**Eight-legged pneumatic combat robot in the shape of a spider**

**Who needs it and why**
- A robot-fighting team that also does live shows. It wants a radio-controlled walker that the crowd reads as a spider from the back row: legs, head with red eyes, egg-shaped abdomen.
- Presence matters more than pace.

**Targets**
- One robot a year.
- 27 kg class limit, ready to fight, including up to 1 kg of weapon to be added later under the nose.
- In any pose, no more than 1.2 m wide, 1.3 m long and 0.7 m high, to fit the transport case.
- Steps over debris 50 mm high.
- Walks for 10 minutes without a hose or lead.

**Safety, from the venues**
- No more than 10 bar anywhere on board.
- On loss of radio, or when a marshal pulls the stop, no leg may move under power. All legs must be free of pressure within 10 seconds.
- Stop, power lamp, pressure gauge and manual air release sit together, out of reach of the legs.

**Surroundings**
- Indoor arenas with a flat steel floor, 5 to 35 °C, with dust and metal chips.

**Must connect to**
- Workshop air through a Euro 7.2 coupling.
- A charger, without taking the battery out.

**Cost**
- €9,000 for material, bought parts and outside work. Our own hours are not counted.

**Who makes it**
- A small effects and robotics workshop with manual and CNC machine tools, welding, sheet work, printers, a wood shop, moulding and casting benches and a paint booth. Local suppliers do cutting, castings, rubber, gears, springs, heat treatment, coatings and circuit boards.

# The design

## What the legs must carry

27 kg on six feet is 27 × 9.81 / 6 = 44 N each. The abdomen hangs far back, so the load isn't even. I estimate 66 N on the worst foot with six down and 99 N with four down.

## Where the air comes from

The gait below uses about 40 litres of free air a minute, so ten minutes take 400 litres. A tank falling from the permitted 10 bar to a working 6 bar gives 4 litres per litre of volume. It would have to hold 100 litres. The robot therefore makes its own air, and a 1.5 litre reservoir only smooths the flow.

## Two driven axes a leg

A powered knee would add eight cylinders of about 0.27 kg, or 2.2 kg before valves. Instead two link pairs, 55 mm apart and 238 mm long, form a parallelogram that keeps the claw upright. Each leg then needs one lift and one swing cylinder.

The middle hips stand 212 mm from the centre line and the feet 278 mm further out. With the claw's bulge that makes 1.04 m.

All eight legs are one assembly turned about the vertical; none is mirrored. The cost aim decides this, since each milling set-up then serves eight legs. The price is that half of the swing cylinders pull when the others push.

## Lift: force against weight

A 25 mm bore gives 295 N at 6 bar. Its lever arm is 209 × 78 / 223 = 73 mm. After 10 % seal loss, 265 × 73 / 238 = 81 N at the foot with the links level. At full extension the cylinder is 243 mm long between pins, and 75 N is left. Both exceed 66 N.

The 40 mm stroke raises the foot 62 mm and lowers it 68 mm.

A 32 mm bore would carry the robot on four feet, and so allow a quicker gait. That gait takes 2.45 seconds a cycle. Even at the 2.9 litres of the 25 mm cylinders that is 71 litres a minute, against the 48 that I expect from the compressor. I keep 25 mm and lift opposite pairs in turn.

## Swing

A 20 mm bore pushes with 188 N and pulls with 158 N, on an arm of 47 mm. At the worst end of travel the arm is about 42 mm. A pulling leg then gives 158 × 0.9 × 42 / 278 = 21 N at the foot. A polyethylene claw under 66 N, at an assumed friction of 0.3, drags with 20 N. The margin is thin and needs a floor test.

Each hip turns on a fixed 12 mm C45 shaft held at both ends between the chassis plates. 81 N at 278 mm is 22.5 N m. Spread over knuckles 79 mm apart, that is 285 N on each plastic bush, or 2 MPa.

## Chassis, links and claws

The base plate is 3.42 mm and the upper plate 3.04 mm thick, both laser-cut 6061. Their spigot holes are reamed in one jig so that the shafts stand square.

The link bars are milled 6061, 25 by 9.53 mm. A groove from below, 5 mm wide and 18 mm deep, takes 38 % of the section but only 10 % of its sideways bending modulus.

Pins are turned 42CrMo4, spacers are acetal, and the claws are milled from HDPE plate. Sheet guards shield the levers and tubes.

## Compressor

Two opposed pistons of 32 mm bore and 20 mm stroke at 2,400 rpm sweep 77 litres a minute. I expect about 48 delivered. Rocking pistons touch their barrels only with PTFE cups, so no oil gets into the valves.

The motor gives 0.032 N m per ampere, so 60 A directly on the shaft would be 1.9 N m. The pistons ask an estimated 4.3 N m at their peak. A 16 to 40 tooth belt raises the motor's torque to 4.8 N m.

The camshaft is turned and milled, then ground on its bearing seats. Barrels are honed and hard anodised. Reeds are laser-cut from 301 strip and polished, since fatigue starts at a rough edge. Each barrel has a fan below it, and a finned aftercooler takes the heat out of the air before the reservoir.

## Holding, and letting go

Lift valves have a tight closed centre, and a magnetic sensor finds the links level. Swing valves vent at centre.

Closed lift valves alone would leave trapped air after a stop. So each lift tube branches to a check valve that opens into the supply. The supply's 6 bar holds it shut. When the shut-off valve vents the supply, the lift cylinders empty and the body settles 62 mm.

## Covers and controls

The dome and the two abdomen halves are vacuum-formed ABS. At one robot a year the budget allows simple forms but no injection tools. The service pod, battery cradle and belt guard are sintered in nylon; the covers' posts and clips are printed in ABS.

Stop link, lamp, gauge, air release, workshop coupling and charge socket share a well in the tail.

## Bought parts, tubes and wiring

Cylinders, two islands of eight valves, regulator, reservoir, aftercooler, motor, belt, bearings and the six-cell battery are bought. Thirty-two 4 mm tubes feed the cylinders. Those for the lift pass about 11 mm from the swing axis, where turning hardly moves them. A 40 A fuse sits on the battery cradle, 60 mm of lead from the plug.

The shut-off valve still has a JST XH plug, with contacts 2.5 mm apart, like the fans'. So the valve could end up in a fan's socket, which could keep the legs under pressure after a loss of radio. It must get the board's only JST VH plug, with contacts 3.96 mm apart.

## Assembly and service

1. Stack each leg on its near cheek. Tighten the cheek screws last, with a swing shaft through both bushes.
2. Screw shafts, posts, manifolds and valve islands to the base, then lower the legs and swing cylinders on.
3. Close the chassis with the equipped upper plate and set the compressor on its rubber buffers.
4. Fit the lower abdomen, reservoir and battery, then the top and the dome. The stop link goes in last.

Four screws free the abdomen's top; the pack then comes out of its straps without a tool. Holes in the belly reach the chassis screws below it.

## Check against the brief

- **27 kg:** missed. I estimate about 28.8 kg, before any weapon. Scaled to 29.8 kg with the weapon, the 66 N on the worst foot becomes 73 N. That leaves the lift's 75 N at full extension no sure margin, and the claw's drag of 22 N then exceeds a pulling swing's 21 N. So 29.8 − 27 = 2.8 kg must come off, first from the link bars, cheeks and claws, whose strength then has to be worked out again.
- **Size:** met. 1.04 m wide, 1.16 m long with the front legs forward, and 0.60 m high with the body fully raised, against 1.2, 1.3 and 0.7 m.
- **50 mm debris:** to be tested. The foot rises 62 mm, but trapped air lets a loaded leg sink some 10 mm, which leaves 52 mm.
- **10 minutes:** to be tested. 22.2 V × 5 Ah = 111 Wh; at 450 W, four fifths of that lasts 11.8 minutes.
- **10 bar:** met on the compressor's 77 litres a minute. Relief valves for 300 open at 7 bar on the reservoir and 8 bar on the aftercooler. Workshop air may bring more than that, so I must ask the team for its highest pressure. Above 10 bar, the coupling needs a regulator.
- **Stop, and no pressure after 10 seconds:** to be tested. Without power all leg valves centre, so no cylinder is fed, and I expect the lifts to empty in about 3 seconds. How far trapped air can still move a leg in that time has to be worked out. The reservoir stays charged until the manual release is opened.
- **5 to 35 °C, dust and chips:** to be tested. Each compressor head has an intake filter, and a probe on one head rests the compressor above 110 °C.
- **Controls together, away from the legs:** met. Their panel is 618 mm behind the robot's centre, and the rear claws reach about 485 mm.
- **Weapon mounting:** to be tested. There is a fork for it under the nose, but I haven't worked out its strength under blows.
- **Workshop air and charging in place:** met, by a Euro 7.2 plug and a socket wired to the pack's charge port.
- **Reads as a spider:** to be tested from the back row. It has eight legs, eight red eyes 35 mm across and an egg-shaped abdomen.
- **€9,000:** not costed. Unmirrored legs, standard cylinders and formed covers serve it, but the parts list must be priced before release.

Weak spots that I accept: a stride of about 140 mm in 4.35 seconds is only 0.03 m/s. The robot can't stand on four feet.

One more I don't accept. The ABS covers are for looks, not armour, so a blow could set the battery on fire or burst the reservoir. Both need a metal guard, whose weight must be saved elsewhere. Its thickness has to be worked out, and so has the load that it adds to the rear feet.

The model that follows still lacks the lighter legs, the guard and the shut-off valve's own plug. All three hold up its release.

design.py (build123d, millimetres) builds the pieces and their assembly, and ends with product, the parts list, where each made piece names the folder of its shop programs. Its other words: bodies: what moves as one, the first standing still; joins: how the copies of a body hold; joints: a tree, each at 0 in the pose drawn; loops: pins that close a linkage; couples: gears, screws, belts and cables; cables: drawn only; order: each copy with the way it comes from, and how far; show: about six seconds of the product at work; yearly: how many are made in a year; spec: the ratings, loads, sizes and flows of such a product; drives: what moves each axis; balances: it walks, flies, swims or balances. Part 1 of 4:

FILE: design.py
"""An eight-legged pneumatic combat walker. The nose points to -x, the robot's left is -y."""

import functools
import math

from build123d import *


# --- Screws and threads
PITCH = {3: 0.5, 4: 0.7, 5: 0.8, 6: 1.0, 8: 1.25, 10: 1.25}  # M10 is the fine thread of the lift rod
CLEAR = {3: 3.4, 4: 4.5, 5: 5.5, 6: 6.6}
CAP_HEAD = {3: (5.5, 3, 2.5), 4: (7, 4, 3), 5: (8.5, 5, 4)}  # ISO 4762: across, high, key
BUTTON_HEAD = {3: (5.7, 1.65, 2), 4: (7.6, 2.2, 2.5), 5: (9.5, 2.75, 3), 6: (10.5, 3.3, 4)}  # ISO 7380
SINK_D = {3: 6.72, 4: 8.96, 5: 11.2}  # ISO 10642
WASHER = (4.3, 9, 0.8)  # ISO 7089 M4
PORT_D, PORT_PITCH, PORT_DEPTH = 9.73, 0.907, 8  # G1/8
LEAD_IN = 0.4

# --- Legs. In a leg's frame the swing axis is z, +x points to the foot and the lever lies at -y ("near")
MIDDLE_HIP, CORNER_HIP, SPLAY = (91, 212), (271, 121), 25
LEGS = {  # hip, heading, the swing on which the stroke is centred; the middle legs swing further away from each other than together
    "L1": ((-CORNER_HIP[0], -CORNER_HIP[1]), -90 - SPLAY, (-15, 15)),
    "L2": ((-MIDDLE_HIP[0], -MIDDLE_HIP[1]), -90, (-19, 11)),
    "L3": ((MIDDLE_HIP[0], -MIDDLE_HIP[1]), -90, (-11, 19)),
    "L4": ((CORNER_HIP[0], -CORNER_HIP[1]), -90 + SPLAY, (-15, 15)),
    "R1": ((-CORNER_HIP[0], CORNER_HIP[1]), 90 + SPLAY, (-15, 15)),
    "R2": ((-MIDDLE_HIP[0], MIDDLE_HIP[1]), 90, (-11, 19)),
    "R3": (MIDDLE_HIP, 90, (-19, 11)),
    "R4": (CORNER_HIP, 90 - SPLAY, (-15, 15)),
}
HIP_X, LINK_L, ROD_PIN = 40, 238, 209
KNEE_X = HIP_X + LINK_L
LOWER_Z, UPPER_Z, TANG_Z = 126, 181, 204
LINK_H, LINK_T, LINK_IN = 25, 9.53, 18.6
GROOVE_W, GROOVE_DEPTH, GROOVE_CUTTER, GROOVE_END = 5, 18, 63, 44  # lightens each bar from below
CLAW_T, CLAW_TIP, CLAW_BULGE, CLAW_HOLE = 36.8, 2.5, 28, 12.2
PIN_D, PIN_HOLE, PIN_THREAD, PIN_RELIEF = 7.97, 8, 6, (4.5, 1.5)
PIN_HEAD, PIN_SEAT, PIN_KEY = (12.5, 4), (13, 4.2), (5, 3.5)  # across, deep
LINK_BUSH, SWING_BUSH, BUSH_FLANGE = (8, 10, 10, 15), (12, 14, 12, 20), 1  # bore, outside, length, flange
END_PLAY, KNEE_DRAW, PIN_CENTRE = 0.1, 0.5, 2.5  # a knee pin's shoulder stops short, so that it clamps both bars on the sleeve
CHEEK_T, CHEEK_IN = 7.94, LINK_IN + LINK_T + BUSH_FLANGE + END_PLAY
CHEEK_OUT = CHEEK_IN + CHEEK_T
CHEEK_BACK, CHEEK_FRONT, CHEEK_CHIN, CHEEK_TOP, CHEEK_LUG = 1, 61, 70, 219, 18
KNUCKLE_T, KNUCKLE_NOSE, KNUCKLE_FRONT, KNUCKLE_SCREW, KNUCKLE_TAP = 12.7, 14, 25, 13, 11
DOWEL, KNUCKLE_DOWELS, DOWEL_DEPTH = (3, 12), (5, 21), 7.5  # ISO 2338 m6, half in the knuckle and half in the cheek
DOWEL_HOLE = DOWEL[0] + 0.03  # in the cheeks, which slip over the dowels that are pressed into the knuckles
SCREW_SEAT = (9.2, 5.2)  # counterbore for an M5 cap screw
SPACER_D, SPACER_BORE = 12, 8.1
LEVER_TOP, LEVER_T, LEVER_OUT, LEVER_END, LEVER_SCREWS = 142, 12.7, 49.5, 65, (27, 55)
LEVER_PIN, LEVER_BOSS, LEVER_PILOT, LEVER_JOURNAL = (10, -47), 7, 4, 12
SWING_Z = LEVER_TOP + LEVER_JOURNAL / 2
GUARD_X, GUARD_T, GUARD_Y, GUARD_Z, GUARD_TIP = 66, 3.04, (-58, 4), (87, 118), (34, 130)
GUARD_BEND, GUARD_RELIEF = 4, 3  # the guard's corner is round
GUARD_FOOT_Y, GUARD_END, GUARD_SCREWS, GUARD_TAP = -28, 103, (83, 97), 9

# --- Cylinders: along x from the tang's hole, the ports face -z
LIFT_CYLINDER = dict(bore=25, stroke=40, tube=26.5, cap_d=30, cap=17, tang=21, shoulder=140, nose=22, rod=10, out=28, thread=22, nut=(16, 5))
SWING_CYLINDER = dict(bore=20, stroke=25, tube=21.3, cap_d=27, cap=16, tang=12, shoulder=96, nose=20, rod=8, out=24, thread=20, nut=(13, 4))  # ISO 6432
TANG_W, TANG_R, NOSE_D, PORT_FLAT = 16, 11, 22, 1.5
LIFT_EYE = dict(reach=30, radius=9, thick=15.88, hole=10, thread=10, tap=19)
SWING_EYE = dict(reach=28, radius=6, thick=11.8, hole=8.03, thread=8, tap=18)
EYE_BUSH_L, EYE_BUSH_D = 7.5, 10.08
LIFT_LENGTH = math.hypot(ROD_PIN, TANG_Z - LOWER_Z)
LIFT_SLOPE = math.degrees(math.atan2(TANG_Z - LOWER_Z, ROD_PIN))
AIR_BAR, RELIEF_BAR, COOLER_RELIEF_BAR, SEAL_LOSS = 6, 7, 8, 0.1  # the compressor stops at 6.5 bar

# --- Chassis
BASE_TOP, BASE_T, DECK_Z, DECK_T = 120, 3.42, 214, 3.04
BASE_Z, DECK_TOP = BASE_TOP - BASE_T, DECK_Z + DECK_T
PLATE_END, PLATE_SIDE, PLATE_ARC, PLATE_WAIST, CORNER_LOBE, MIDDLE_LOBE = 288, 199, 345, 116, 17, 15
SHAFT_D, SHAFT_L, POST_D, POST_TAP, POST_HOLE = 11.97, DECK_Z - BASE_TOP, 14, 13, 5.2
SPIGOT_D, SPIGOT_L, SPIGOT_HOLE = 7.9, 2.8, 8  # shafts and posts stand in reamed holes
SHAFT_FLATS, POST_FLATS, FLATS_L = 10, 12, 12.7  # for a spanner
POST_JOURNAL = TANG_W + 0.4
POST_FOOT = SWING_Z - POST_JOURNAL / 2 - BASE_TOP
POST_SPACER_L = SHAFT_L - POST_FOOT - POST_JOURNAL
KNUCKLE_Z = (BASE_TOP + BUSH_FLANGE, DECK_Z - BUSH_FLANGE - 2 * END_PLAY - KNUCKLE_T)
FANG_EYE, FANG_EAR, FANG_W, FANG_H, FANG_BACK, FANG_HOLE, FANG_SCREWS = -305, 6, 36, 12.7, -268, 5, [(-277, -9), (-277, 9)]
FANG_GAP, FANG_CORNER = 32, 5
WINDOW_CORNER, TRIM_WALL, TRIM_LAP = 10, 1.5, 2.5
BASE_WINDOWS = [(s * x, s * y, long, wide) for x, y, long, wide in ((50, 68, 110, 44), (-110, 62, 80, 56)) for s in (1, -1)]  # middle, size
CABLE_WINDOW = (80, 0, 110, 64)
DECK_WINDOWS = [CABLE_WINDOW, (-172, 92, 60, 52), (10, 160, 100, 40), (165, -115, 56, 36), (170, 115, 50, 36)]
BRACKET_X, BRACKET_W, BRACKET_T, BRACKET_WINDOWS = (176, 372), 186, 6.35, [(234, 0, 84, 108), (322, 0, 64, 108)]
BRACKET_SCREWS = [(x, y) for x in (205, 277) for y in (-76, 76)]
FLOOR_Z = DECK_TOP + BRACKET_T

# --- Covers
DOME_WALL, WALL, SEAM_GAP = 2, 2.1, 0.3  # formed from sheet of 2.5 and 3; the abdomen has a seam and four flush screws
DOME_HALF_L, DOME_HALF_W, DOME_RIM = 332, 240, 222
DOME_ROWS = [(-1, 156, 1.95), (-0.6, 168, 1.74), (0, 134, 1.47), (0.6, 106, 1.4)]  # place along the half length, crown before rounding off, fullness
DOME_NOTCH = [(40, 0), (44, 30), (55, 60), (75, 90), (99, 115), (126, 135), (153, 150), (178, 161), (204, 174), (226, 194)]  # half of the cut round the abdomen
EYE_PLACES, EYE_HOLE, EYE_D, EYE_T, EYE_SUNK = [(-282, 23), (-274, 69), (-243, 41), (-232, 87)], 35, 34.7, 3, 1.2
DOME_POSTS, DOME_POST_D = {"nose": (-304, 0), "left": (0, -214), "right": (0, 214)}, 16
ABDOMEN_AT, ABDOMEN_TILT, ABDOMEN_AXES = (357, 0, 326), 16, (329, 242, 190)
BELLY_STEP, BELLY_SLOPE, BELLY_ROUND, BELLY_EDGE = 385, 20, 15, 8  # the underside is flat as far as the rear legs reach
CLIP_W, CLIP_T, CLIP_UP, CLIP_DOWN, CLIP_SCREW, CLIP_LEAD = 50, 13, 24, 28, 10, (8, 12)  # the lead-in, back and up, finds the belly's rim from 6 aside
POST_INSERT, CLIP_INSERT = (4, 5, 8), (3, 4, 6)  # thread, outside, length
KEY_HOLE, FLOOR_DRILL = 12, 18  # over the chassis screws that lie under the abdomen, so that the upper plate comes off with all that it carries
LEAD_HOLE, LEAD_HOLE_X = 26, -240  # in the abdomen's own frame
DRAIN_HOLE, DRAIN_X = 11, 200  # under the tail, in the abdomen's own frame

# --- Service pod in the tail, away from the legs: x to the robot's right, y up, z out of its floor
POD_AT, POD_WINDOW, POD_FLOOR, POD_WALL, POD_GAP = (618, 0, 310), (132, 76, 15), 4, 2.4, 1.5
TAIL_WINDOW, TAIL_BOW, TAIL_CORNER = (275, 322), 12, 10  # the opening over the pod, from above in the abdomen's own frame: its edges on the middle line, and how far their ends lie ahead
POD_RIB, POD_RIB_X, POD_REACH = 6, 45, 311  # over the seam it ends short of the tail's clip, which passes when the top is lifted
POD_UNITS = {"gauge": (-45, 17), "coupling": (-45, -17), "charge": (45, 17), "dump": (45, -17)}
PANEL_THREAD, PANEL_HOLE, PANEL_BUSH, PANEL_BACK, PANEL_NUT = 16, 16.4, 10, 26, (19, 3)  # M16 x 1
LINK_AT, LINK_WINDOW, LINK_SCREWS, LINK_INSERT, LINK_LOOP = (0, -8), (23, 13), [(-17, 0), (17, 0)], (3, 4, 4), (24, 6)  # XT90; the loop's opening and cord
LAMP_AT, LAMP_D = (0, 24), 8

# --- Compressor, about the camshaft at the crankcase's underside
BUFFER_D, BUFFER_H, BUFFERS = 15, 15, [(x, y) for x in (-60, 48) for y in (-35, 35)]
FOOT_T, FOOT_W, FOOT_SCREWS, BREATHER = 3.04, 78, [(x, y) for x in (-30, 30) for y in (-35, 35)], 8
COMPRESSOR_AT = (-80, 0, DECK_TOP + BUFFER_H + FOOT_T)
CASE, CASE_POCKET, CASE_CORNER, CASE_TAP = (72, 80, 79), (64, 64, 47.5), 8, 12
TOWER_W, TOWER_Z, ROD_SLOT, CASE_SCREWS = 52, 55, 24, [(x, y) for x in (-19.5, 19.5) for y in (-19.5, 19.5)]
THROW, BORE, ROD_L, ROD_Z = 10, 32, 70, (21, 32)  # the left barrel's axis, and the right one's
LOWER_BEARING, UPPER_BEARING, CAM_BEARING = (15, 32, 9, 20.4), (12, 32, 10, 18.4), (10, 26, 8, 15.1)  # 6002, 6201, 6000: bore, outside, width, inner ring's outside. All have C3 clearance for their two press fits, and grease for 150 C
MAIN_SEAT, SEAT_DEPTH, SEAT_LIP = UPPER_BEARING[1] - 0.02, 29.5, 28  # N7
NIP = 0.1  # the upper ring stands so far out of the tower, whose top is faced to suit the measured stack; drawn down, the motor plate clamps both rings with about 4 kN
PLATE_Z = CASE[2] + NIP
BEARING_Z = (CASE[2] - SEAT_DEPTH, PLATE_Z - UPPER_BEARING[2])
CAM_Z = [z - CAM_BEARING[2] / 2 for z in ROD_Z]
CAM_END, CAM_TOP, CAM_SHOULDER, CAM_TAP = CAM_Z[0] + 0.3, CAM_Z[1] + CAM_BEARING[2], 14, 10  # the pin ends short, so that its screw clamps both inner rings
CAM_SHIM, CAM_SHIMS, CAM_WASHER = (CAM_BEARING[0], CAM_SHOULDER, 1), 3, (6.4, 12, 1.6)
WEB_D, WEIGHT_D, WEB_Z = 36, 61, (37, 46.5)  # the counterweight's 1,050 g mm balance all that turns with the pin and half of what slides
WEB_RECESS = (39.9, 3)  # round the crank pin, for the upper rod's eye: across, deep
COLLAR_D, WAIST_D, JOURNAL_FIT, PULLEY_SEAT = 19, 14.8, 0.005, 11.98
JOURNAL_ENDS = (BEARING_Z[0] + LOWER_BEARING[2] + 1, PLATE_Z + 1)
CAMSHAFT_FLAT, MOTOR_FLAT = 5.2, 3.5  # from the axis, for the set screws
BIG_END, BIG_END_SEAT, SHANK_W, ROD_PILOT, ROD_TAP = 34, CAM_BEARING[1] - 0.01, 10, (9.97, 5), 13
BIG_END_LIP, CIRCLIP_SLOT, CIRCLIP_EDGE = (23.5, 1), 1.3, 1.8  # the lip's bore and thickness; the groove's width, and the bore beyond it
CIRCLIP_T, CIRCLIP_GROOVE, CIRCLIP_B, CIRCLIP_LUG, CIRCLIP_HOLE, CIRCLIP_GAP = 1.2, 27.2, 2.8, 4.7, 2, 5.3  # DIN 472 26 x 1.2
PISTON_D, PISTON_T, PISTON_BOSS, PISTON_SOCKET, PISTON_PILOT = 30, 3, (16, 8), 4, (12, 0.9)  # across, high; the pilot is higher than the cup is thick, so that the retainer seats on metal
CUP_D, CUP_T, CUP_H, RETAINER = BORE - 0.06, 0.8, 4, (29.4, 3.4)  # the cup as it lies in the bore; free, it is 33 across
BEAD_D, BEAD_TIP, BEAD_H = 20, 0.4, 0.25  # under the retainer; it bites 0.15 into the cup with 1.1 kN of the screw's 2.5
BARREL_SPIGOT, BARREL_PLAY, BARREL_D, BARREL_L, BARREL_MOUTH = 38, 0.1, 56, 41.7, (1, 3)  # the piston stops 0.6 under the reeds: 6 % dead room
BARREL_FINS, FIN_PITCH, FIN_GAP = 7, 5, 3
HEAD_RING, RING_LIP, RING_ROOM, SHIM_T = (37, 1.5), 1.1, 41, 1.21  # bore and cord; the barrel's lip inside it, the spacer's hole round it
REED_T, VALVE_PLATE_T, GASKET_T = 0.3, 3.04, 0.3
VALVE_AT, VALVE_D, REED_PAD, REED_NECK, REED_L, REED_SLIT, REED_RELIEF = (7.5, -6), 8, 11, 8, 17.5, 0.8, 2
REED_TONGUE, REED_LIFT = (4, 7.1), 0.9  # its width, and how far its round end lies beyond the pad's middle; so far it lifts to its stop, which keeps the root under 400 MPa
NOTCH_W, NOTCH_Y = 6.35, (-8, -12.55)  # the inlet reed's stop in the barrel's lip: the middles of its two ends
HEAD_W, HEAD_T, HEAD_CORNER, TIE = 48, 16, 5, 17
CHAMBER_X, CHAMBER, CHAMBER_CORNER, REED_STOP, CHAMBER_DEEP = 8.5, (14, 33), 6, REED_LIFT - GASKET_T, (1.5, 23, 13)  # the deep part: its middle in y, length, depth
HEAD_FINS, HEAD_FIN, HEAD_FIN_PITCH, PROBE_TAP = 5, (2, 9), 5.2, 6
TIES = [(x, y) for x in (-TIE, TIE) for y in (-TIE, TIE)]
REED_Y = CASE[1] / 2 + BARREL_L + SHIM_T
HEAD_Y = REED_Y + 2 * REED_T + VALVE_PLATE_T + GASKET_T
BELT_PITCH, BELT_W, BELT_TEETH, BELT_CENTRES, BELT_LINE, BELT_BACK = 5, 15, 60, 77.64, 0.57, 1.17  # HTD 5M: 260 N, 8.3 N m on the camshaft
BIG_PULLEY = dict(teeth=40, flange=70, hub=40, bore=12, screw=5, screw_l=12)
SMALL_PULLEY = dict(teeth=16, flange=28, hub=17, bore=8, screw=4, screw_l=4)
PULLEY_HUB, PULLEY_FLANGE, PULLEY_L = 8, 1.5, 28
MOTOR_PLATE_T, MOTOR_PLATE_ENDS, MOTOR_SLOT, MOTOR_SHAFT_HOLE = 6.35, (41, 26), 3, 10
BELT_GUARD, BELT_GUARD_H, BELT_GUARD_SCREWS = (38, 22), 31, [(0, -47), (0, 47)]  # inside radii
PULLEY_Z = PLATE_Z + MOTOR_PLATE_T + 1
CAMSHAFT_TOP = PULLEY_Z + PULLEY_L
MOTOR_D, MOTOR_L, MOTOR_BASE, MOTOR_SCREW_CIRCLE = 50, 65, 11, 30
MOTOR_SCREWS = [(-BELT_CENTRES + MOTOR_SCREW_CIRCLE / 2 * math.cos(a), MOTOR_SCREW_CIRCLE / 2 * math.sin(a)) for a in map(math.radians, (45, 135, 225, 315))]

# --- Cooling: a fan under each barrel blows into the dome, a third out of it through the aftercooler
BARREL_FANS, BIG_FAN, FAN_GUARD, FAN_HOLE, BIG_FAN_SCREWS = [(-91, -84), (-91, 84)], (80, 15), 2, 74, [(-35.75, -35.75), (35.75, 35.75)]
COOLER_AT, COOLER_H, COOLER_HEADER, COOLER_TAP, COOLER_SCREWS = (-246, -8), 26, 18, 8, [(x, -y) for x, y in BIG_FAN_SCREWS]
COOLER_INLETS, COOLER_OUTLET, GRILLE, GRILLE_PITCH = (-30, 30), 22, (62, 18), 23

# --- Air and electrics
REGULATOR_AT, REGULATOR_BODY, REGULATOR_NECK, REGULATOR_KNOB, REGULATOR_NUT = (-222, -82, 255), 25, (20, 10), (18, 48), (24, 4)  # the ports' axis; the neck is M20 x 1; across, high
BOWL, BOWL_DRAIN, BOWL_HOLE = (24, 57), (8, 69), 30  # across, and how far under the ports' axis each ends; the bowl hangs through the upper plate
HANGER_W, HANGER_T, HANGER_BEND, HANGER_Y, HANGER_HOLE, HANGER_SCREWS = 32, 1.9, 2, (-15, 17, 33), 20.4, [(-10, 27.5), (10, 27.5)]  # the regulator's bracket, about its axis: y of the shelf's end, the upright and the foot's end
MANIFOLD_AT, MANIFOLD, GALLERY_D, GALLERY_Y, MANIFOLD_SCREWS = (-74, -36.5), (92, 19.05, 14.287), 5, -3.5, [(-38, 5), (38, 5)]  # beside the front island
BLEED_THREAD, BLEED_PITCH, END_THREAD, END_TAP, PORT_BORE = 5, 10, 6, 7, 5
SHUT_OFF_AT, SHUT_OFF, SHUT_OFF_COIL, SHUT_OFF_SCREWS, SHUT_OFF_BOSS = (-188, -110), (40, 22, 30), 28, [(0, -17), (0, 17)], (12, 6)
ISLAND_X, ISLAND, STATION_PITCH, ISLAND_SCREWS = 79, (128, 50, 16), 12, [(-58, -18), (58, 18)]
ISLAND_PORT_Y, ISLAND_PORT_Z, ISLAND_COIL_Y, ISLAND_SUPPLY, ISLAND_PLUG, ISLAND_TAP = 9, 43, 25, 57, (57, -17), 9
STATIONS = {"L1": (1, 0), "R1": (2, 3), "L2": (5, 4), "R2": (6, 7)}  # each leg's lift valve and swing valve; the rear half is the front half turned round
LIFT_SENSOR, LIFT_SENSOR_X = (60, 6, 5.5), 50
TANK_X, TANK_D, TANK_L, TANK_FOOT, TANK_SCREWS = 306, 100, 230, 2.5, [(x, y) for x in (-56, 56) for y in (-68, 68)]
TANK_Z, TANK_WALL, TANK_BOSS, TANK_DRAIN = 56, 2.5, (16, 58), 40
TANK_PORTS = {"inlet": (45, -45), "outlet": (-45, -45), "gauge": (-15, 70), "coupling": (-45, 70), "relief": (68, 30), "sensor": (-68, 0)}  # along the tank, and the lean toward the tail
BATTERY_X, BATTERY, GUARD_WALL, BATTERY_SCREWS = 205, (50, 146, 48), 2.4, [(x, y) for x in (-19, 19) for y in (-84, 84)]
CRADLE_FLOOR, CRADLE_H, CRADLE_PLAY, STRAP, STRAP_YS, STRAP_ROOM = 5, 22, 0.6, (20, 1.5), (-45, 45), (22, 2)
BATTERY_SOCKET, CHARGE_SOCKET, BATTERY_PLUG_L, BATTERY_PLUG_Z = (8, 21, 11), (8, 25, 9), 12, 30  # XT90; charge and balance leads
MAIN_FUSE_AT, MAIN_FUSE, MAIN_FUSE_SCREWS, CRADLE_EAR = (-41, STRAP_YS[1]), (20, 40, 16), [(0, -25), (0, 25)], 10  # on two ears of the cradle, in its frame
BOARD_AT, BOARD = (52, -124), (116, 76, 1.6)
BOARD_HOLES = [(x, y) for x in (-53, 53) for y in (-33, 33)]
BOARD_PLUGS = {  # place on the board, ways
    "front island": ((-24, 31), 26), "rear island": ((22, 31), 26), "supply": ((51, 20), 2), "controller": ((51, -20), 2),
    "receiver": ((-41, -32), 3), "sensor": ((-29, -32), 3), "shut-off": ((-18, -32), 2), "probe": ((-8, -32), 2), "unloader": ((2, -32), 2),
    "cooler fan": ((12, -32), 2), "barrel fans": ((22, -32), 2), "fan": ((32, -32), 2), "lamp": ((42, -32), 2),
}
CONTROLLER_AT, CONTROLLER, CONTROLLER_SCREWS = (22, 108), (70, 42, 22), [(-41, 0), (41, 0)]
FAN, FAN_SCREWS = (40, 10), [(-16, -16), (16, 16)]
FUSE_AT, FUSE_BLOCK, FUSE_SCREWS = (104, 128), (28, 52, 20), [(0, -32), (0, 32)]
RECEIVER_AT, RECEIVER, RECEIVER_SCREWS, LUG_T = (-52, -160), (36, 24, 13), [(-23, 0), (23, 0)], 3

# --- Bought fittings
PORT_STUD, STRAIGHT_H, CYLINDER_PORT = 5, 15, 6.5
BLEED_STUD, BLEED_VALVE_H, END_FITTING_H, BRANCH_H, BRANCH_PITCH = 4, 25, 19, 20, 8.2
ELBOW_TUBE = 4  # tube outside diameter
ELBOW_D = 9.73  # thread diameter, major
ELBOW_PITCH = 0.907  # thread pitch
ELBOW_LT = 6  # thread length
ELBOW_HEX = 13  # width across flats
ELBOW_HEX_H = 5  # height of the hexagon
ELBOW_BODY = 10.5  # body diameter
ELBOW_AXIS_H = 13.0  # height of the tube's axis over the seat
ELBOW_REACH = 18.5  # from the thread's axis to the collar's end
ELBOW_COLLAR = 2.2  # height of the release collar over the body
ELBOW_INSERT = 15  # depth that the tube goes in, from the collar's end
ELBOW_ORIFICE = 2.8  # narrowest bore
STANDOFF_M = 3  # both threads, major diameter
STANDOFF_PITCH = 0.5  # thread pitch
STANDOFF_L = 8  # length of the hexagon, the height that it gives
STANDOFF_STUD = 6  # stud length
STANDOFF_AF = 5.5  # width across flats
STANDOFF_DEPTH = 6  # female thread depth

ON_FLOOR = (Align.CENTER, Align.CENTER, Align.MIN)
HANGING = (Align.CENTER, Align.CENTER, Align.MAX)


def shifted(points, by):
    return [(x + by[0], y + by[1]) for x, y in points]


def leg_frame(leg):
    hip, heading, _ = LEGS[leg]
    return Location(hip, heading)


def closed_length(cylinder, eye):
    """From the tang's hole to the eye's, with the rod drawn in."""
    return cylinder["shoulder"] + cylinder["out"] + cylinder["nut"][1] + eye["reach"]


def anchor_x(leg):
    """Where the swing cylinder's tang turns, in the leg's frame: its stroke is centred on the leg's range."""
    ends = [LEVER_PIN[0] * math.cos(a) - LEVER_PIN[1] * math.sin(a) for a in map(math.radians, LEGS[leg][2])]
    return sum(ends) / 2 - closed_length(SWING_CYLINDER, SWING_EYE) - SWING_CYLINDER["stroke"] / 2


def stroke_angles(tang, eye_pin, cylinder, eye):
    """How far the stroke's two ends open the angle between tang and eye, seen from the joint at the origin."""
    a, b, closed = math.hypot(*tang), math.hypot(*eye_pin), closed_length(cylinder, eye)
    drawn, *ends = [math.degrees(math.acos((a * a + b * b - length ** 2) / (2 * a * b))) for length in (math.dist(tang, eye_pin), closed, closed + cylinder["stroke"])]
    return [math.trunc(10 * (end - drawn)) / 10 for end in ends]


LIFT_RANGE = sorted(-angle for angle in stroke_angles((0, TANG_Z - LOWER_Z), (ROD_PIN, 0), LIFT_CYLINDER, LIFT_EYE))
SWING_RANGES = {leg: stroke_angles((anchor_x(leg), LEVER_PIN[1]), LEVER_PIN, SWING_CYLINDER, SWING_EYE) for leg in LEGS}
HIPS = [hip for hip, _, _ in LEGS.values()]
ANCHORS = [tuple((leg_frame(leg) * Pos(anchor_x(leg), LEVER_PIN[1])).position)[:2] for leg in LEGS]
ISLAND_HOLES = [(s * (x - ISLAND_X), s * y) for s in (1, -1) for x, y in ISLAND_SCREWS]
MANIFOLD_HOLES = [(s * x, s * y) for s in (1, -1) for x, y in shifted(MANIFOLD_SCREWS, MANIFOLD_AT)]
LUGS = shifted(RECEIVER_SCREWS, RECEIVER_AT) + shifted(SHUT_OFF_SCREWS, SHUT_OFF_AT) + shifted(CONTROLLER_SCREWS, CONTROLLER_AT) + shifted(FUSE_SCREWS, FUSE_AT)
FAN_HOLES = [hole for x, y in BARREL_FANS for hole in shifted(COOLER_SCREWS, (x, y))]
DECK_M3 = shifted(BOARD_HOLES, BOARD_AT) + LUGS + FAN_HOLES + shifted(HANGER_SCREWS, REGULATOR_AT)
DECK_BOLTS = shifted(BUFFERS, COMPRESSOR_AT) + shifted(COOLER_SCREWS, COOLER_AT) + list(DOME_POSTS.values())
ABDOMEN = Location(ABDOMEN_AT, (0, ABDOMEN_TILT, 0))
POD = Plane(origin=POD_AT, x_dir=(0, 1, 0), z_dir=(1, 0, 0)).location


def mouths(piece, diameter):
    """The rims of the piece's holes of that diameter."""
    return piece.edges().filter_by(GeomType.CIRCLE).filter_by(lambda e: e.is_closed and abs(2 * e.radius - diameter) < 0.01)


# ---------------------------------------------------------------- Legs
def groove_span(near, lower):
    """Where the middle of the groove's cutter starts and ends: clear of the pins and of the guard's screws."""
    return GROOVE_END + (GUARD_SCREWS[-1] - HIP_X) * (near and lower), (ROD_PIN if lower else LINK_L) - GROOVE_END


GROOVE_Y = GROOVE_DEPTH - (LINK_H + GROOVE_CUTTER) / 2


def link_bar(near, lower):
    """A bar from the hip pin along x. The near bar takes the pins' heads, the far one their threads."""
    pins = [(LINK_L, 0)] + [(ROD_PIN, 0)] * lower
    with BuildPart() as bar:
        with BuildSketch():
            SlotCenterPoint((LINK_L / 2, 0), (LINK_L, 0), LINK_H)
        extrude(amount=LINK_T)
        with Locations((0, 0, LINK_T)):
            Hole(LINK_BUSH[1] / 2)  # H7, for the bush
            with Locations(*pins):
                if near:
                    CounterBoreHole(PIN_HOLE / 2, PIN_SEAT[0] / 2, PIN_SEAT[1])
                else:
                    Hole(PIN_THREAD / 2)
        chamfer(mouths(bar, LINK_BUSH[1]), LEAD_IN)
        if near:
            chamfer(mouths(bar, PIN_HOLE).group_by(Axis.Z)[-1], LEAD_IN)
        start, end = groove_span(near, lower)
        with BuildSketch(Plane.XY.offset(LINK_T / 2)):
            SlotCenterPoint(((start + end) / 2, GROOVE_Y), (end, GROOVE_Y), GROOVE_CUTTER)
        extrude(amount=GROOVE_W / 2, both=True, mode=Mode.SUBTRACT)
        if near and lower:
            with Locations(*[Location((x - HIP_X, -LINK_H / 2, LINK_T / 2), (90, 0, 0)) for x in GUARD_SCREWS]):
                Cylinder(2, GUARD_TAP, align=HANGING, mode=Mode.SUBTRACT)  # M4 for the guard
    return bar.part


def make_upper_near_link():
    return link_bar(near=True, lower=False)


def make_upper_far_link():
    return link_bar(near=False, lower=False)


def make_lower_near_link():
    return link_bar(near=True, lower=True)


def make_lower_far_link():
    return link_bar(near=False, lower=True)


def make_claw():
    """The tip is the origin; y is up."""
    crown = LINK_H / 2 + 1
    with BuildPart() as claw:
        with BuildSketch() as side:
            with BuildLine():
                back = ThreePointArc((1.5, 0), (CLAW_BULGE, 108), (crown + 1, UPPER_Z + crown - 1))
                top = Polyline(back @ 1, (-crown, UPPER_Z + crown - 1), (-crown, LOWER_Z - crown))
                inside = ThreePointArc(top @ 1, (1, 50), (-3.5, 0))
                Line(inside @ 1, back @ 0)
            make_face()
            corners = side.vertices().group_by(Axis.Y)
            fillet(corners[-1], LINK_H / 2)
            fillet(side.vertices().group_by(Axis.Y)[1], 30)
            fillet(side.vertices().group_by(Axis.Y)[0], CLAW_TIP - 0.5)
        extrude(amount=CLAW_T)
        with Locations((0, LOWER_Z, CLAW_T), (0, UPPER_Z, CLAW_T)):
            Hole(CLAW_HOLE / 2)
        chamfer(mouths(claw, CLAW_HOLE), LEAD_IN)
    return claw.part


HIP_PINS = [(HIP_X, z) for z in (LOWER_Z, UPPER_Z, TANG_Z)]
CHEEK_SCREWS = [(KNUCKLE_SCREW, z + KNUCKLE_T / 2) for z in KNUCKLE_Z]
CHEEK_DOWELS = [(x, z + KNUCKLE_T / 2) for z in KNUCKLE_Z for x in KNUCKLE_DOWELS]
LEVER_HOLES = [(x, LEVER_TOP - LEVER_T / 2) for x in LEVER_SCREWS]


def cheek(near):
    """Side plate of the hip carrier; y is the height over the floor. The near cheek's outer face is its top, the far one's its underside."""
    with BuildPart() as plate:
        with BuildSketch() as side:
            Polygon((CHEEK_BACK, KNUCKLE_Z[0]), (HIP_X, KNUCKLE_Z[0]), (HIP_X + 14, LOWER_Z - 11), (CHEEK_CHIN, 138), (CHEEK_CHIN, 160), (CHEEK_FRONT, 168), (CHEEK_FRONT, CHEEK_TOP), (CHEEK_BACK, CHEEK_TOP), align=None)
            fillet(side.vertices().group_by(Axis.Y)[-1].sort_by(Axis.X)[-1], 12)
            fillet([v for v in side.vertices() if 130 < v.Y < 170], 8)
            with Locations((HIP_X, LOWER_Z)):
                Circle(CHEEK_LUG)
            fillet([v for v in side.vertices() if 10 < v.X < HIP_X and v.Y < LOWER_Z], 6)
        extrude(amount=CHEEK_T)
        with Locations(Plane.XY.offset(CHEEK_T) if near else Plane(origin=(0, 0, 0), x_dir=(1, 0, 0), z_dir=(0, 0, -1))):
            with Locations(*[(x, y if near else -y) for x, y in CHEEK_SCREWS]):
                CounterBoreHole(CLEAR[5] / 2, SCREW_SEAT[0] / 2, SCREW_SEAT[1])
        with Locations(*[(x, y, CHEEK_T) for x, y in HIP_PINS]):
            if near:
                CounterBoreHole(PIN_HOLE / 2, PIN_SEAT[0] / 2, PIN_SEAT[1])
            else:
                Hole(PIN_THREAD / 2)
        with Locations(*[(x, y, CHEEK_T) for x, y in CHEEK_DOWELS]):
            Hole(DOWEL_HOLE / 2)  # reamed
        chamfer(mouths(plate, DOWEL_HOLE).group_by(Axis.Z)[0 if near else -1], LEAD_IN)
        if near:
            chamfer(mouths(plate, PIN_HOLE).group_by(Axis.Z)[-1], LEAD_IN)
            with Locations(*[(x, y, CHEEK_T) for x, y in LEVER_HOLES]):
                Hole(2)  # M4
    return plate.part


def make_near_cheek():
    return cheek(near=True)


def make_far_cheek():
    return cheek(near=False)


def make_knuckle():
    """Holds a swing bush between the cheeks; two dowels in each end keep both bushes and the hip pins in line"""
    with BuildPart() as knuckle:
        with BuildSketch() as plan:
            with Locations(((CHEEK_BACK + KNUCKLE_FRONT) / 2, 0)):
                Rectangle(KNUCKLE_FRONT - CHEEK_BACK, 2 * CHEEK_IN)
            Circle(KNUCKLE_NOSE)
            fillet([v for v in plan.vertices() if abs(v.Y) < KNUCKLE_NOSE + 1], 6)
        extrude(amount=KNUCKLE_T)
        with Locations((0, 0, KNUCKLE_T)):
            Hole(SWING_BUSH[1] / 2)  # H7
        chamfer(mouths(knuckle, SWING_BUSH[1]), LEAD_IN)
        with Locations(*[Location((0, s * CHEEK_IN, KNUCKLE_T / 2), (-90 * s, 0, 0)) for s in (1, -1)]):
            with Locations((KNUCKLE_SCREW, 0)):
                Cylinder(2.5, KNUCKLE_TAP, align=HANGING, mode=Mode.SUBTRACT)  # M5
            with Locations(*[(x, 0) for x in KNUCKLE_DOWELS]):
                Cylinder(DOWEL[0] / 2, DOWEL_DEPTH, align=HANGING, mode=Mode.SUBTRACT)  # H7
    return knuckle.part


def make_swing_lever():
    with BuildPart() as lever:
        with BuildSketch() as plan:
            start = LEVER_PIN[0] - LEVER_BOSS
            Polygon((start, -CHEEK_OUT), (start, LEVER_PIN[1] - LEVER_BOSS), (LEVER_PIN[0] + 4, LEVER_PIN[1] - LEVER_BOSS), (LEVER_PIN[0] + 11, -LEVER_OUT), (LEVER_END, -LEVER_OUT), (LEVER_END, -CHEEK_OUT), align=None)
            fillet(plan.vertices().group_by(Axis.Y)[0], 6)
            fillet([v for v in plan.vertices() if abs(v.Y + LEVER_OUT) < 0.01 and LEVER_PIN[0] < v.X < LEVER_END], 5)
            fillet(plan.vertices().group_by(Axis.X)[-1].sort_by(Axis.Y)[0], 2)
        extrude(amount=LEVER_T)
        with Locations((*LEVER_PIN, LEVER_T)):
            CounterBoreHole(PIN_THREAD / 2, PIN_HOLE / 2, LEVER_PILOT)  # the pin's shank bears in the counterbore
        with Locations(*[Location((x, -LEVER_OUT, LEVER_T / 2), (90, 0, 0)) for x in LEVER_SCREWS]):
            CounterSinkHole(CLEAR[4] / 2, SINK_D[4] / 2, counter_sink_angle=90)
    return lever.part


GUARD_ROUND, GUARD_UNDER = GUARD_BEND + GUARD_T, LOWER_Z - LINK_H / 2
GUARD_HOLES = [(x, -LINK_IN - LINK_T / 2) for x in GUARD_SCREWS]
GUARD_WING = [(GUARD_X - GUARD_BEND, GUARD_Z[0]), (GUARD_X - GUARD_BEND, GUARD_Z[1] + 1), (GUARD_TIP[0] + 2, GUARD_TIP[1] + 1), GUARD_TIP]


def guard_wall():
    """The flat between the two bends, as y and z."""
    start, notch, bend = GUARD_Y[0] + GUARD_ROUND, GUARD_FOOT_Y - GUARD_RELIEF, GUARD_UNDER - GUARD_ROUND
    with BuildSketch() as wall:
        Polygon((start, GUARD_Z[0]), (GUARD_Y[1], GUARD_Z[0]), (GUARD_Y[1], bend), (notch, bend), (notch, GUARD_Z[1]), (start, GUARD_Z[1]), align=None)
        with Locations((notch + GUARD_RELIEF / 2, bend)):
            SlotCenterToCenter(GUARD_RELIEF, GUARD_RELIEF, rotation=90, mode=Mode.SUBTRACT)
    return wall.sketch


def quarter_bend(plane, centre, align):
    with BuildSketch(plane) as bend:
        with Locations(centre):
            Circle(GUARD_ROUND)
            Circle(GUARD_BEND, mode=Mode.SUBTRACT)
            Rectangle(GUARD_ROUND, GUARD_ROUND, align=align, mode=Mode.INTERSECT)
    return bend.sketch


def make_hip_guard():
    """Bent sheet that hangs under the lower link and shields the lever and the tubes; in the leg's frame."""
    foot_w = GUARD_Y[1] - GUARD_FOOT_Y
    with BuildPart() as guard:
        extrude(Plane.YZ.offset(GUARD_X) * guard_wall(), amount=GUARD_T, dir=(1, 0, 0))
        extrude(quarter_bend(Plane.XY.offset(GUARD_Z[0]), (GUARD_X - GUARD_BEND, GUARD_Y[0] + GUARD_ROUND), (Align.MIN, Align.MAX)), amount=GUARD_Z[1] - GUARD_Z[0], dir=(0, 0, 1))
        with BuildSketch(Plane.XZ.offset(-GUARD_Y[0])):
            Polygon(*GUARD_WING, align=None)
        extrude(amount=GUARD_T, dir=(0, 1, 0))
        extrude(quarter_bend(Plane.XZ.offset(-GUARD_FOOT_Y), (GUARD_X + GUARD_ROUND, GUARD_UNDER - GUARD_ROUND), (Align.MAX, Align.MIN)), amount=foot_w, dir=(0, 1, 0))
        with Locations((GUARD_X + GUARD_ROUND, GUARD_FOOT_Y, GUARD_UNDER)):  # foot
            Box(GUARD_END - GUARD_X - GUARD_ROUND, foot_w, GUARD_T, align=(Align.MIN, Align.MIN, Align.MAX))
        with Locations(*[(x, y, GUARD_UNDER) for x, y in GUARD_HOLES]):
            Hole(CLEAR[4] / 2)
    return guard.part


def turned(outline):
    """A piece turned about z from its (radius, z) outline."""
    with BuildPart() as piece:
        with BuildSketch(Plane.XZ):
            Polygon(*outline, align=None)
        revolve(axis=Axis.Z)
    return piece.part


HIP_PIN = (2 * CHEEK_IN + CHEEK_T - PIN_HEAD[1], CHEEK_T - 0.3)  # shank, threaded end; the shoulder seats, and the head stays clear of its counterbore's floor
ROD_PIN_SIZE = (2 * LINK_IN + LINK_T - PIN_HEAD[1], LINK_T - 0.3)
KNEE_PIN = (2 * LINK_IN + LINK_T - PIN_SEAT[1] - KNEE_DRAW, ROD_PIN_SIZE[1] + KNEE_DRAW)
LEVER_PIN_SIZE = (LEVER_PILOT + LEVER_JOURNAL, LEVER_T - LEVER_PILOT - 0.3)


def pin(shank, end):
    """A shoulder pin with a low socket head; the shoulder lies on z = 0."""
    r, t, top = PIN_D / 2, PIN_THREAD / 2, shank + PIN_HEAD[1]
    with BuildPart() as piece:
        add(turned([(0, -end), (t - 0.6, -end), (t, 0.6 - end), (t, -PIN_RELIEF[1]), (PIN_RELIEF[0] / 2, -PIN_RELIEF[1]), (PIN_RELIEF[0] / 2, 0), (r - 0.3, 0), (r, 0.3), (r, shank),
                    (PIN_HEAD[0] / 2, shank), (PIN_HEAD[0] / 2, top - LEAD_IN), (PIN_HEAD[0] / 2 - LEAD_IN, top), (0, top)]))
        with BuildSketch(Plane.XY.offset(top)):
            RegularPolygon(PIN_KEY[0] / 2, 6, major_radius=False)
        extrude(amount=-PIN_KEY[1], mode=Mode.SUBTRACT)
        with Locations((0, 0, top)):
            Hole(PIN_KEY[0] / 2 - 0.05, PIN_KEY[1] + 1)  # chip room for the broach
    return piece.part


def make_hip_pin():
    return pin(*HIP_PIN)


def make_knee_pin():
    return pin(*KNEE_PIN)


def make_rod_pin():
    return pin(*ROD_PIN_SIZE)


def make_lever_pin():
    return pin(*LEVER_PIN_SIZE)


def sleeve(outside, bore, length):
    with BuildPart() as piece:
        Cylinder(outside / 2, length, align=ON_FLOOR)
        Hole(bore / 2)
        chamfer(piece.edges().filter_by(GeomType.CIRCLE), LEAD_IN)
    return piece.part


HIP_SPACER_L, TANG_SPACER_L = 2 * LINK_IN - 2 * END_PLAY, CHEEK_IN - TANG_W / 2 - END_PLAY
EYE_BUSH_COLLAR = LINK_IN - LIFT_EYE["thick"] / 2 - END_PLAY


def make_hip_spacer():
    return sleeve(SPACER_D, SPACER_BORE, HIP_SPACER_L)


def make_knee_sleeve():
    """Ties a link's two bars together; the claw turns on it"""
    return sleeve(SPACER_D, SPACER_BORE, 2 * LINK_IN)


def make_tang_spacer():
    return sleeve(SPACER_D, SPACER_BORE, TANG_SPACER_L)


def make_eye_bush():
    """Pressed into the lift eye; its collar keeps the eye in the middle of the link."""
    r, c, b = EYE_BUSH_D / 2, SPACER_D / 2 + 1, SPACER_BORE / 2
    return turned([(b, -EYE_BUSH_L), (r - LEAD_IN, -EYE_BUSH_L), (r, LEAD_IN - EYE_BUSH_L), (r, 0), (c, 0), (c, EYE_BUSH_COLLAR - LEAD_IN), (c - LEAD_IN, EYE_BUSH_COLLAR),
                   (b + LEAD_IN, EYE_BUSH_COLLAR), (b, EYE_BUSH_COLLAR - LEAD_IN)])


def rod_eye(reach, radius, thick, hole, thread, tap):
    """The pin's hole is the origin; the rod screws in from -x."""
    with BuildPart() as eye:
        with BuildSketch():
            Circle(radius)
            Rectangle(reach, 2 * radius, align=(Align.MAX, Align.CENTER))
        extrude(amount=thick / 2, both=True)
        Hole(hole / 2)
        chamfer(mouths(eye, hole), LEAD_IN)
        with Locations(Location((-reach, 0, 0), (0, 90, 0))):
            Cylinder(thread / 2, tap, align=ON_FLOOR, mode=Mode.SUBTRACT)
    return eye.part


def make_lift_eye():
    return rod_eye(**LIFT_EYE)


def make_swing_eye():
    return rod_eye(**SWING_EYE)


# ---------------------------------------------------------------- Chassis
def plate_outline(tabs=()):
    """Shared by both plates: arched sides, straight ends and a lobe at each hip."""
    with BuildSketch() as plan:
        with Locations((0, PLATE_ARC - PLATE_SIDE)):
            Circle(PLATE_ARC)
        with Locations((0, PLATE_SIDE - PLATE_ARC)):
            Circle(PLATE_ARC, mode=Mode.INTERSECT)
        Rectangle(2 * PLATE_END, 2 * PLATE_SIDE + 2, mode=Mode.INTERSECT)
        Rectangle(2 * PLATE_END, 2 * PLATE_WAIST)
        for x, y in HIPS:
            SlotCenterPoint((x, y * 0.9), (x, y), 2 * (CORNER_LOBE if abs(x) == CORNER_HIP[0] else MIDDLE_LOBE))
        for x, y in tabs:
            SlotCenterPoint((x * 0.9, y * 0.9), (x, y), DOME_POST_D + 2)
    return plan.sketch


def windows(places):
    with BuildSketch() as openings:
        for x, y, long, wide in places:
            with Locations((x, y)):
                RectangleRounded(long, wide, WINDOW_CORNER)
    return openings.sketch


def make_base_plate():
    with BuildPart() as plate:
        extrude(plate_outline(), amount=BASE_T)
        extrude(windows(BASE_WINDOWS), amount=BASE_T, mode=Mode.SUBTRACT)
        with Locations(*HIPS, *ANCHORS):
            Hole(SPIGOT_HOLE / 2)
        chamfer(mouths(plate, SPIGOT_HOLE).group_by(Axis.Z)[-1], LEAD_IN)
        with Locations(*ISLAND_HOLES, *MANIFOLD_HOLES, *FANG_SCREWS):
            Hole(CLEAR[4] / 2)
    return plate.part

def make_upper_plate():
    """Closes the chassis and carries compressor and electrics"""
    with BuildPart() as plate:
        extrude(plate_outline(DOME_POSTS.values()), amount=DECK_T)
        extrude(windows(DECK_WINDOWS), amount=DECK_T, mode=Mode.SUBTRACT)
        with BuildSketch():
            with Locations(*BARREL_FANS):
                Circle(FAN_HOLE / 2)
            with Locations(COOLER_AT):
                with GridLocations(0, GRILLE_PITCH, 1, 3):
                    SlotOverall(*GRILLE)
            with Locations(SHUT_OFF_AT):
                Circle(SHUT_OFF_BOSS[0] / 2 + 1)
            with Locations(REGULATOR_AT[:2]):
                Circle(BOWL_HOLE / 2)
        extrude(amount=DECK_T, mode=Mode.SUBTRACT)
        for d, places in ((SPIGOT_HOLE, HIPS), (POST_HOLE, ANCHORS), (3, DECK_M3), (CLEAR[4], DECK_BOLTS), (CLEAR[5], BRACKET_SCREWS)):
            with Locations(*places):
                Hole(d / 2)
        chamfer(mouths(plate, SPIGOT_HOLE).group_by(Axis.Z)[0], LEAD_IN)
    return plate.part


def make_tail_bracket():
    """Carries the abdomen"""
    with BuildPart() as plate:
        with BuildSketch():
            with Locations((sum(BRACKET_X) / 2, 0)):
                RectangleRounded(BRACKET_X[1] - BRACKET_X[0], BRACKET_W, 10)
        extrude(amount=BRACKET_T)
        extrude(windows(BRACKET_WINDOWS), amount=BRACKET_T, mode=Mode.SUBTRACT)
        with Locations(*BRACKET_SCREWS, *shifted(TANK_SCREWS, (TANK_X, 0))):
            Hole(2.5)  # M5
        with Locations(*shifted(BATTERY_SCREWS, (BATTERY_X, 0))):
            Hole(2)  # M4
    return plate.part


FANG_ROOT = -PLATE_END - FANG_EYE
FANG_HOLES = [(x - FANG_EYE, FANG_H / 2, y) for x, y in FANG_SCREWS]


def make_fang_bracket():
    """The ears' hole is the origin; y is up."""
    with BuildPart() as fork:
        with BuildSketch():
            Circle(FANG_H / 2)
            Rectangle(FANG_BACK - FANG_EYE, FANG_H, align=(Align.MIN, Align.CENTER))
            Circle(FANG_HOLE / 2, mode=Mode.SUBTRACT)
        extrude(amount=FANG_W / 2, both=True)
        with BuildSketch(Plane.XZ):
            with Locations((FANG_ROOT, 0)):
                RectangleRounded(FANG_GAP, FANG_W - 2 * FANG_EAR, FANG_CORNER, align=(Align.MAX, Align.CENTER))
        extrude(amount=FANG_H, both=True, mode=Mode.SUBTRACT)
        with Locations(*[Location(place, (-90, 0, 0)) for place in FANG_HOLES]):
            Hole(2)  # M4
    return fork.part


def spanner_flats(across, z):
    """What is cut away on both sides of a shaft."""
    with BuildPart() as waste:
        with Locations(*[(0, s * (across + FLATS_L) / 2, z) for s in (-1, 1)]):
            Box(2 * across, FLATS_L, FLATS_L)
    return waste.part


def spigot_outline(diameter):
    """The lower end of a shaft or post, from the floor of its M6 hole out to its side; the shoulder is z = 0."""
    r, s, floor = diameter / 2, SPIGOT_D / 2, POST_TAP - SPIGOT_L
    return [(0, floor), (3, floor), (3, -SPIGOT_L), (s - LEAD_IN, -SPIGOT_L), (s, LEAD_IN - SPIGOT_L), (s, 0), (r - LEAD_IN, 0), (r, LEAD_IN)]


def make_swing_shaft():
    """Stands between the plates, with a spigot and M6 at both ends"""
    end = spigot_outline(SHAFT_D)
    with BuildPart() as shaft:
        add(turned(end + [(r, SHAFT_L - z) for r, z in end[::-1]]))
        add(spanner_flats(SHAFT_FLATS, SHAFT_L / 2), mode=Mode.SUBTRACT)
    return shaft.part


def make_anchor_post():
    """One piece from plate to plate, M6 below and M5 above; the swing cylinder's tang turns on it, over the foot"""
    j, floor = PIN_D / 2, SHAFT_L - POST_TAP
    with BuildPart() as post:
        add(turned(spigot_outline(POST_D) + [(POST_D / 2, POST_FOOT), (j, POST_FOOT), (j, SHAFT_L - LEAD_IN), (j - LEAD_IN, SHAFT_L), (2.5, SHAFT_L), (2.5, floor), (0, floor)]))
        add(spanner_flats(POST_FLATS, POST_FOOT / 2), mode=Mode.SUBTRACT)
    return post.part


def make_anchor_spacer():
    """Keeps the tang down on the post's foot"""
    return sleeve(SPACER_D, SPACER_BORE, POST_SPACER_L)


# ---------------------------------------------------------------- Covers
def dome_row(f):
    """Half width, height and fullness of the dome's section at f, from -1 at the nose to 1 at the tail."""
    weights = [math.prod((f - other[0]) / (row[0] - other[0]) for other in DOME_ROWS if other is not row) for row in DOME_ROWS]
    crown, full = (sum(w * row[k] for w, row in zip(weights, DOME_ROWS)) for k in (1, 2))
    rounding = math.sqrt(1 - f * f)
    return DOME_HALF_W * rounding, crown * rounding, full


def dome_height(x, y):
    half, high, full = dome_row(x / DOME_HALF_L)
    return high * (1 - abs(y / half) ** full) ** (1 / full)


def dome_measure(point):
    """1 on the dome's surface, less inside it."""
    half, high, full = dome_row(point.X / DOME_HALF_L)
    return (abs(point.Y / half) ** full + abs(point.Z / high) ** full) ** (1 / full)


def dome_normal(point):
    return Vector([dome_measure(point + step) - dome_measure(point - step) for step in map(Vector, ((0.1, 0, 0), (0, 0.1, 0), (0, 0, 0.1)))]).normalized()


@functools.cache
def dome_body(wall=0):
    """The dome as a solid, lofted through its sections, with the rim on z = 0; with wall, the room inside it."""
    sections = []
    for k in range(25):
        f = -math.cos(math.radians(3 + k * 7.25))
        half, high, full = dome_row(f)
        points = []
        for c, s in [(math.cos(math.radians(a)), math.sin(math.radians(a))) for a in range(0, 181, 15)]:
            r = (abs(c) ** full + abs(s) ** full) ** (1 / full)
            outside = Vector(f * DOME_HALF_L, half * c / r, high * s / r)
            n = dome_normal(outside)
            points.append(outside - Vector(f, 0, 0) * wall - Vector(0, n.Y, n.Z) * wall * (1 - f * n.X) / (1 - n.X ** 2))
        sections.append(Wire([Edge.make_spline(points, parameters=list(range(len(points)))), Edge.make_line(points[-1], points[0])]))
    return Solid.make_loft(sections)


def eye_planes():
    """The dome's surface at each eye, z outward."""
    return [Plane(origin=place, z_dir=dome_normal(place)) for place in [Vector(x, s * y, dome_height(x, y)) for x, y in EYE_PLACES for s in (-1, 1)]]


def dome_notch():
    with BuildSketch(Plane.XY.offset(-5)) as notch:
        with BuildLine():
            edge = Spline(*[(x, -y) for x, y in DOME_NOTCH[:0:-1]], *DOME_NOTCH)
            Polyline(edge @ 1, (400, DOME_NOTCH[-1][1]), (400, -DOME_NOTCH[-1][1]), edge @ 0)
        make_face()
    return notch.sketch


def make_head_dome():
    with BuildPart() as dome:
        add(dome_body())
        add(dome_body(DOME_WALL).moved(Pos(0, 0, -0.05)), mode=Mode.SUBTRACT)
        extrude(dome_notch(), amount=200, dir=(0, 0, 1), mode=Mode.SUBTRACT)
        with Locations(*eye_planes()):
            Cylinder(EYE_HOLE / 2, 20, mode=Mode.SUBTRACT)
    return dome.part


def make_eye():
    with BuildPart() as eye:
        Cylinder(EYE_D / 2, EYE_T, align=ON_FLOOR)
    return eye.part


def dome_post(place):
    """Glued under the dome and screwed to the upper plate from below"""
    with BuildPart() as post:
        Cylinder(DOME_POST_D / 2, DOME_RIM - DECK_TOP + round(dome_height(*place)), align=ON_FLOOR)
        add(dome_body(DOME_WALL).moved(Pos(-place[0], -place[1], DOME_RIM - DECK_TOP - 0.15)), mode=Mode.INTERSECT)
        Cylinder(DOME_POST_D / 2, DOME_RIM - DECK_TOP + 1, align=ON_FLOOR)
        Cylinder(POST_INSERT[1] / 2, POST_INSERT[2] + 3, align=ON_FLOOR, mode=Mode.SUBTRACT)
    return post.part


def make_nose_post():
    return dome_post(DOME_POSTS["nose"])


def make_left_post():
    return dome_post(DOME_POSTS["left"])


def make_right_post():
    return dome_post(DOME_POSTS["right"])


@functools.cache
def abdomen_half(side, wall=0):
    """Half of the ellipsoid above (1) or below (-1) the seam, as a solid; with wall, the room inside it."""
    with BuildPart() as half:
        Sphere(1, arc_size1=min(0, 90 * side), arc_size2=max(0, 90 * side), rotation=(0, 0, 45), align=None)
        scale(by=tuple(axis - wall for axis in ABDOMEN_AXES), about=(0, 0, 0))
    return half.part


@functools.cache
def belly_body(wall=0):
    """The lower half, with the flat on which it sits"""
    lean = math.tan(math.radians(BELLY_SLOPE))
    step = BELLY_STEP + wall * math.tan(math.radians(45 - BELLY_SLOPE / 2))
    with BuildPart() as belly:
        add(abdomen_half(-1, wall))
        with BuildSketch(ABDOMEN.inverse() * Plane.XZ.location) as cut:
            Polygon((0, FLOOR_Z + wall), (0, 100), (step + lean * (FLOOR_Z + wall - 100), 100), (step, FLOOR_Z + wall), align=None)
            fillet(cut.vertices().group_by(Axis.Y)[-1].sort_by(Axis.X)[-1], BELLY_ROUND + wall)
        extrude(amount=300, both=True, mode=Mode.SUBTRACT)
        fillet([e for e in belly.edges() if e.geom_type != GeomType.LINE and e.bounding_box().max.Z < -10], BELLY_EDGE - wall)
    return belly.part


def abdomen_plane(x, y, z):
    """The abdomen's surface, z outward, at a point of which one coordinate (1 or -1, its side) is worked out."""
    given = (x, y, z)
    rest = math.sqrt(1 - sum((v / axis) ** 2 for v, axis in zip(given, ABDOMEN_AXES) if abs(v) != 1))
    point = [v * axis * rest if abs(v) == 1 else v for v, axis in zip(given, ABDOMEN_AXES)]
    return Plane(origin=point, z_dir=[v / axis ** 2 for v, axis in zip(point, ABDOMEN_AXES)])


CLIP_PLANES = [abdomen_plane(x, y, -CLIP_SCREW) for x, y in ((1, 0), (-1, 0), (0, 1), (0, -1))]
LEAD_PLANE, DRAIN_PLANE = abdomen_plane(LEAD_HOLE_X, 0, -1), abdomen_plane(DRAIN_X, 0, -1)
FLOOR_HOLES = [(CLEAR[5], p) for p in shifted(TANK_SCREWS, (TANK_X, 0))] + [(CLEAR[4], p) for p in shifted(BATTERY_SCREWS, (BATTERY_X, 0))]
FLOOR_HOLES += [(KEY_HOLE, p) for p in HIPS + ANCHORS if p[0] > CABLE_WINDOW[0] + CABLE_WINDOW[2] / 2]


def tail_window():
    """The opening over the service pod, seen along the pull"""
    half = POD_WINDOW[0] / 2
    with BuildSketch() as window:
        with BuildLine():
            upper, lower = [ThreePointArc((x - TAIL_BOW, -half), (x, 0), (x - TAIL_BOW, half)) for x in TAIL_WINDOW]
            Line(upper @ 0, lower @ 0)
            Line(upper @ 1, lower @ 1)
        make_face()
        fillet(window.vertices(), TAIL_CORNER)
    return window.sketch


def make_abdomen_top():
    with BuildPart() as shell:
        add(abdomen_half(1))
        add(abdomen_half(1, WALL), mode=Mode.SUBTRACT)
        split(bisect_by=Plane.XY.offset(SEAM_GAP))
        extrude(tail_window(), amount=ABDOMEN_AXES[2], dir=(0, 0, 1), mode=Mode.SUBTRACT)
    return shell.part


def make_abdomen_belly():
    with BuildPart() as shell:
        add(belly_body())
        add(belly_body(WALL), mode=Mode.SUBTRACT)
        for d, (x, y) in FLOOR_HOLES:
            with Locations(ABDOMEN.inverse() * Pos(x, y, FLOOR_Z)):
                Cylinder(d / 2, 2 * FLOOR_DRILL, mode=Mode.SUBTRACT)
        with Locations(*CLIP_PLANES):
            CounterSinkHole(CLEAR[3] / 2, SINK_D[3] / 2, 2 * WALL, 90)
        with Locations(LEAD_PLANE):
            Cylinder(LEAD_HOLE / 2, 8 * WALL, mode=Mode.SUBTRACT)
        with Locations(DRAIN_PLANE):
            Cylinder(DRAIN_HOLE / 2, 4 * WALL, mode=Mode.SUBTRACT)
    return shell.part


def abdomen_room(gap):
    """What lies so far inside the abdomen's wall, in the pod's frame."""
    with BuildPart() as room:
        Sphere(1, rotation=(0, 0, 200))
        scale(by=tuple(axis - WALL - gap for axis in ABDOMEN_AXES), about=(0, 0, 0))
    return room.part.moved(POD.inverse() * ABDOMEN)


def make_service_pod():
    """A well behind the tail's window. Its two ribs are glued into the belly, so that the top lifts off without a lead"""
    wide, high, corner = POD_WINDOW
    with BuildPart() as well:
        with BuildSketch():
            RectangleRounded(wide + 2 * POD_WALL, high + 2 * POD_WALL, corner + POD_WALL)
        extrude(amount=high)
        add(abdomen_room(POD_GAP), mode=Mode.INTERSECT)
    with BuildPart() as pod:
        with Locations(*[(s * POD_RIB_X, -high / 2, 0) for s in (-1, 1)]):
            Box(POD_RIB, wide, high, align=(Align.CENTER, Align.MAX, Align.MIN))
        add(abdomen_room(0.05), mode=Mode.INTERSECT)
        add(well.part)
        with Locations(POD.inverse() * ABDOMEN * Pos(POD_REACH, 0, -2 * POD_GAP)):
            Box(high, 2 * wide, wide, align=(Align.MIN, Align.CENTER, Align.MIN), mode=Mode.SUBTRACT)
        with BuildSketch(Plane.XY.offset(POD_FLOOR)):
            RectangleRounded(*POD_WINDOW)
        extrude(amount=high, mode=Mode.SUBTRACT)
        with BuildSketch():
            with Locations(LINK_AT):
                RectangleRounded(LINK_WINDOW[0] - 1, LINK_WINDOW[1] - 1, 0.5)
            for d, places in ((PANEL_HOLE, POD_UNITS.values()), (LAMP_D + 0.2, [LAMP_AT]), (LINK_INSERT[1], shifted(LINK_SCREWS, LINK_AT))):
                with Locations(*places):
                    Circle(d / 2)
        extrude(amount=POD_FLOOR, mode=Mode.SUBTRACT)
    return pod.part


def seam_clip(plane, across):
    """Glued into the abdomen's top; it laps the seam and takes a screw through the belly. In the abdomen's frame"""
    k = 0 if across == "x" else 1
    with BuildPart() as clip:
        Sphere(1, rotation=(0, 0, 200))
        scale(by=tuple(axis - WALL - 0.05 for axis in ABDOMEN_AXES), about=(0, 0, 0))
        with Locations(Location((0, 0, -CLIP_DOWN), (0, 0, 90 * k)) * Pos(ABDOMEN_AXES[k] - WALL - CLIP_T, 0, 0)):
            Box(2 * CLIP_T, CLIP_W, CLIP_UP + CLIP_DOWN, align=(Align.MIN, Align.CENTER, Align.MIN), mode=Mode.INTERSECT)
        with BuildSketch(Plane.YZ if k else Plane.XZ):  # lead-in
            face, (back, up) = ABDOMEN_AXES[k] - WALL, CLIP_LEAD
            Polygon((face - back, -CLIP_DOWN), (face, -CLIP_DOWN), (face, up - CLIP_DOWN), align=None)
        extrude(amount=CLIP_W, both=True, mode=Mode.SUBTRACT)
        with Locations(plane):
            Cylinder(CLIP_INSERT[1] / 2, 4 * CLIP_T, mode=Mode.SUBTRACT)
    return clip.part


def make_end_clip():
    return seam_clip(CLIP_PLANES[0], "x")


def make_side_clip():
    return seam_clip(CLIP_PLANES[2], "y")
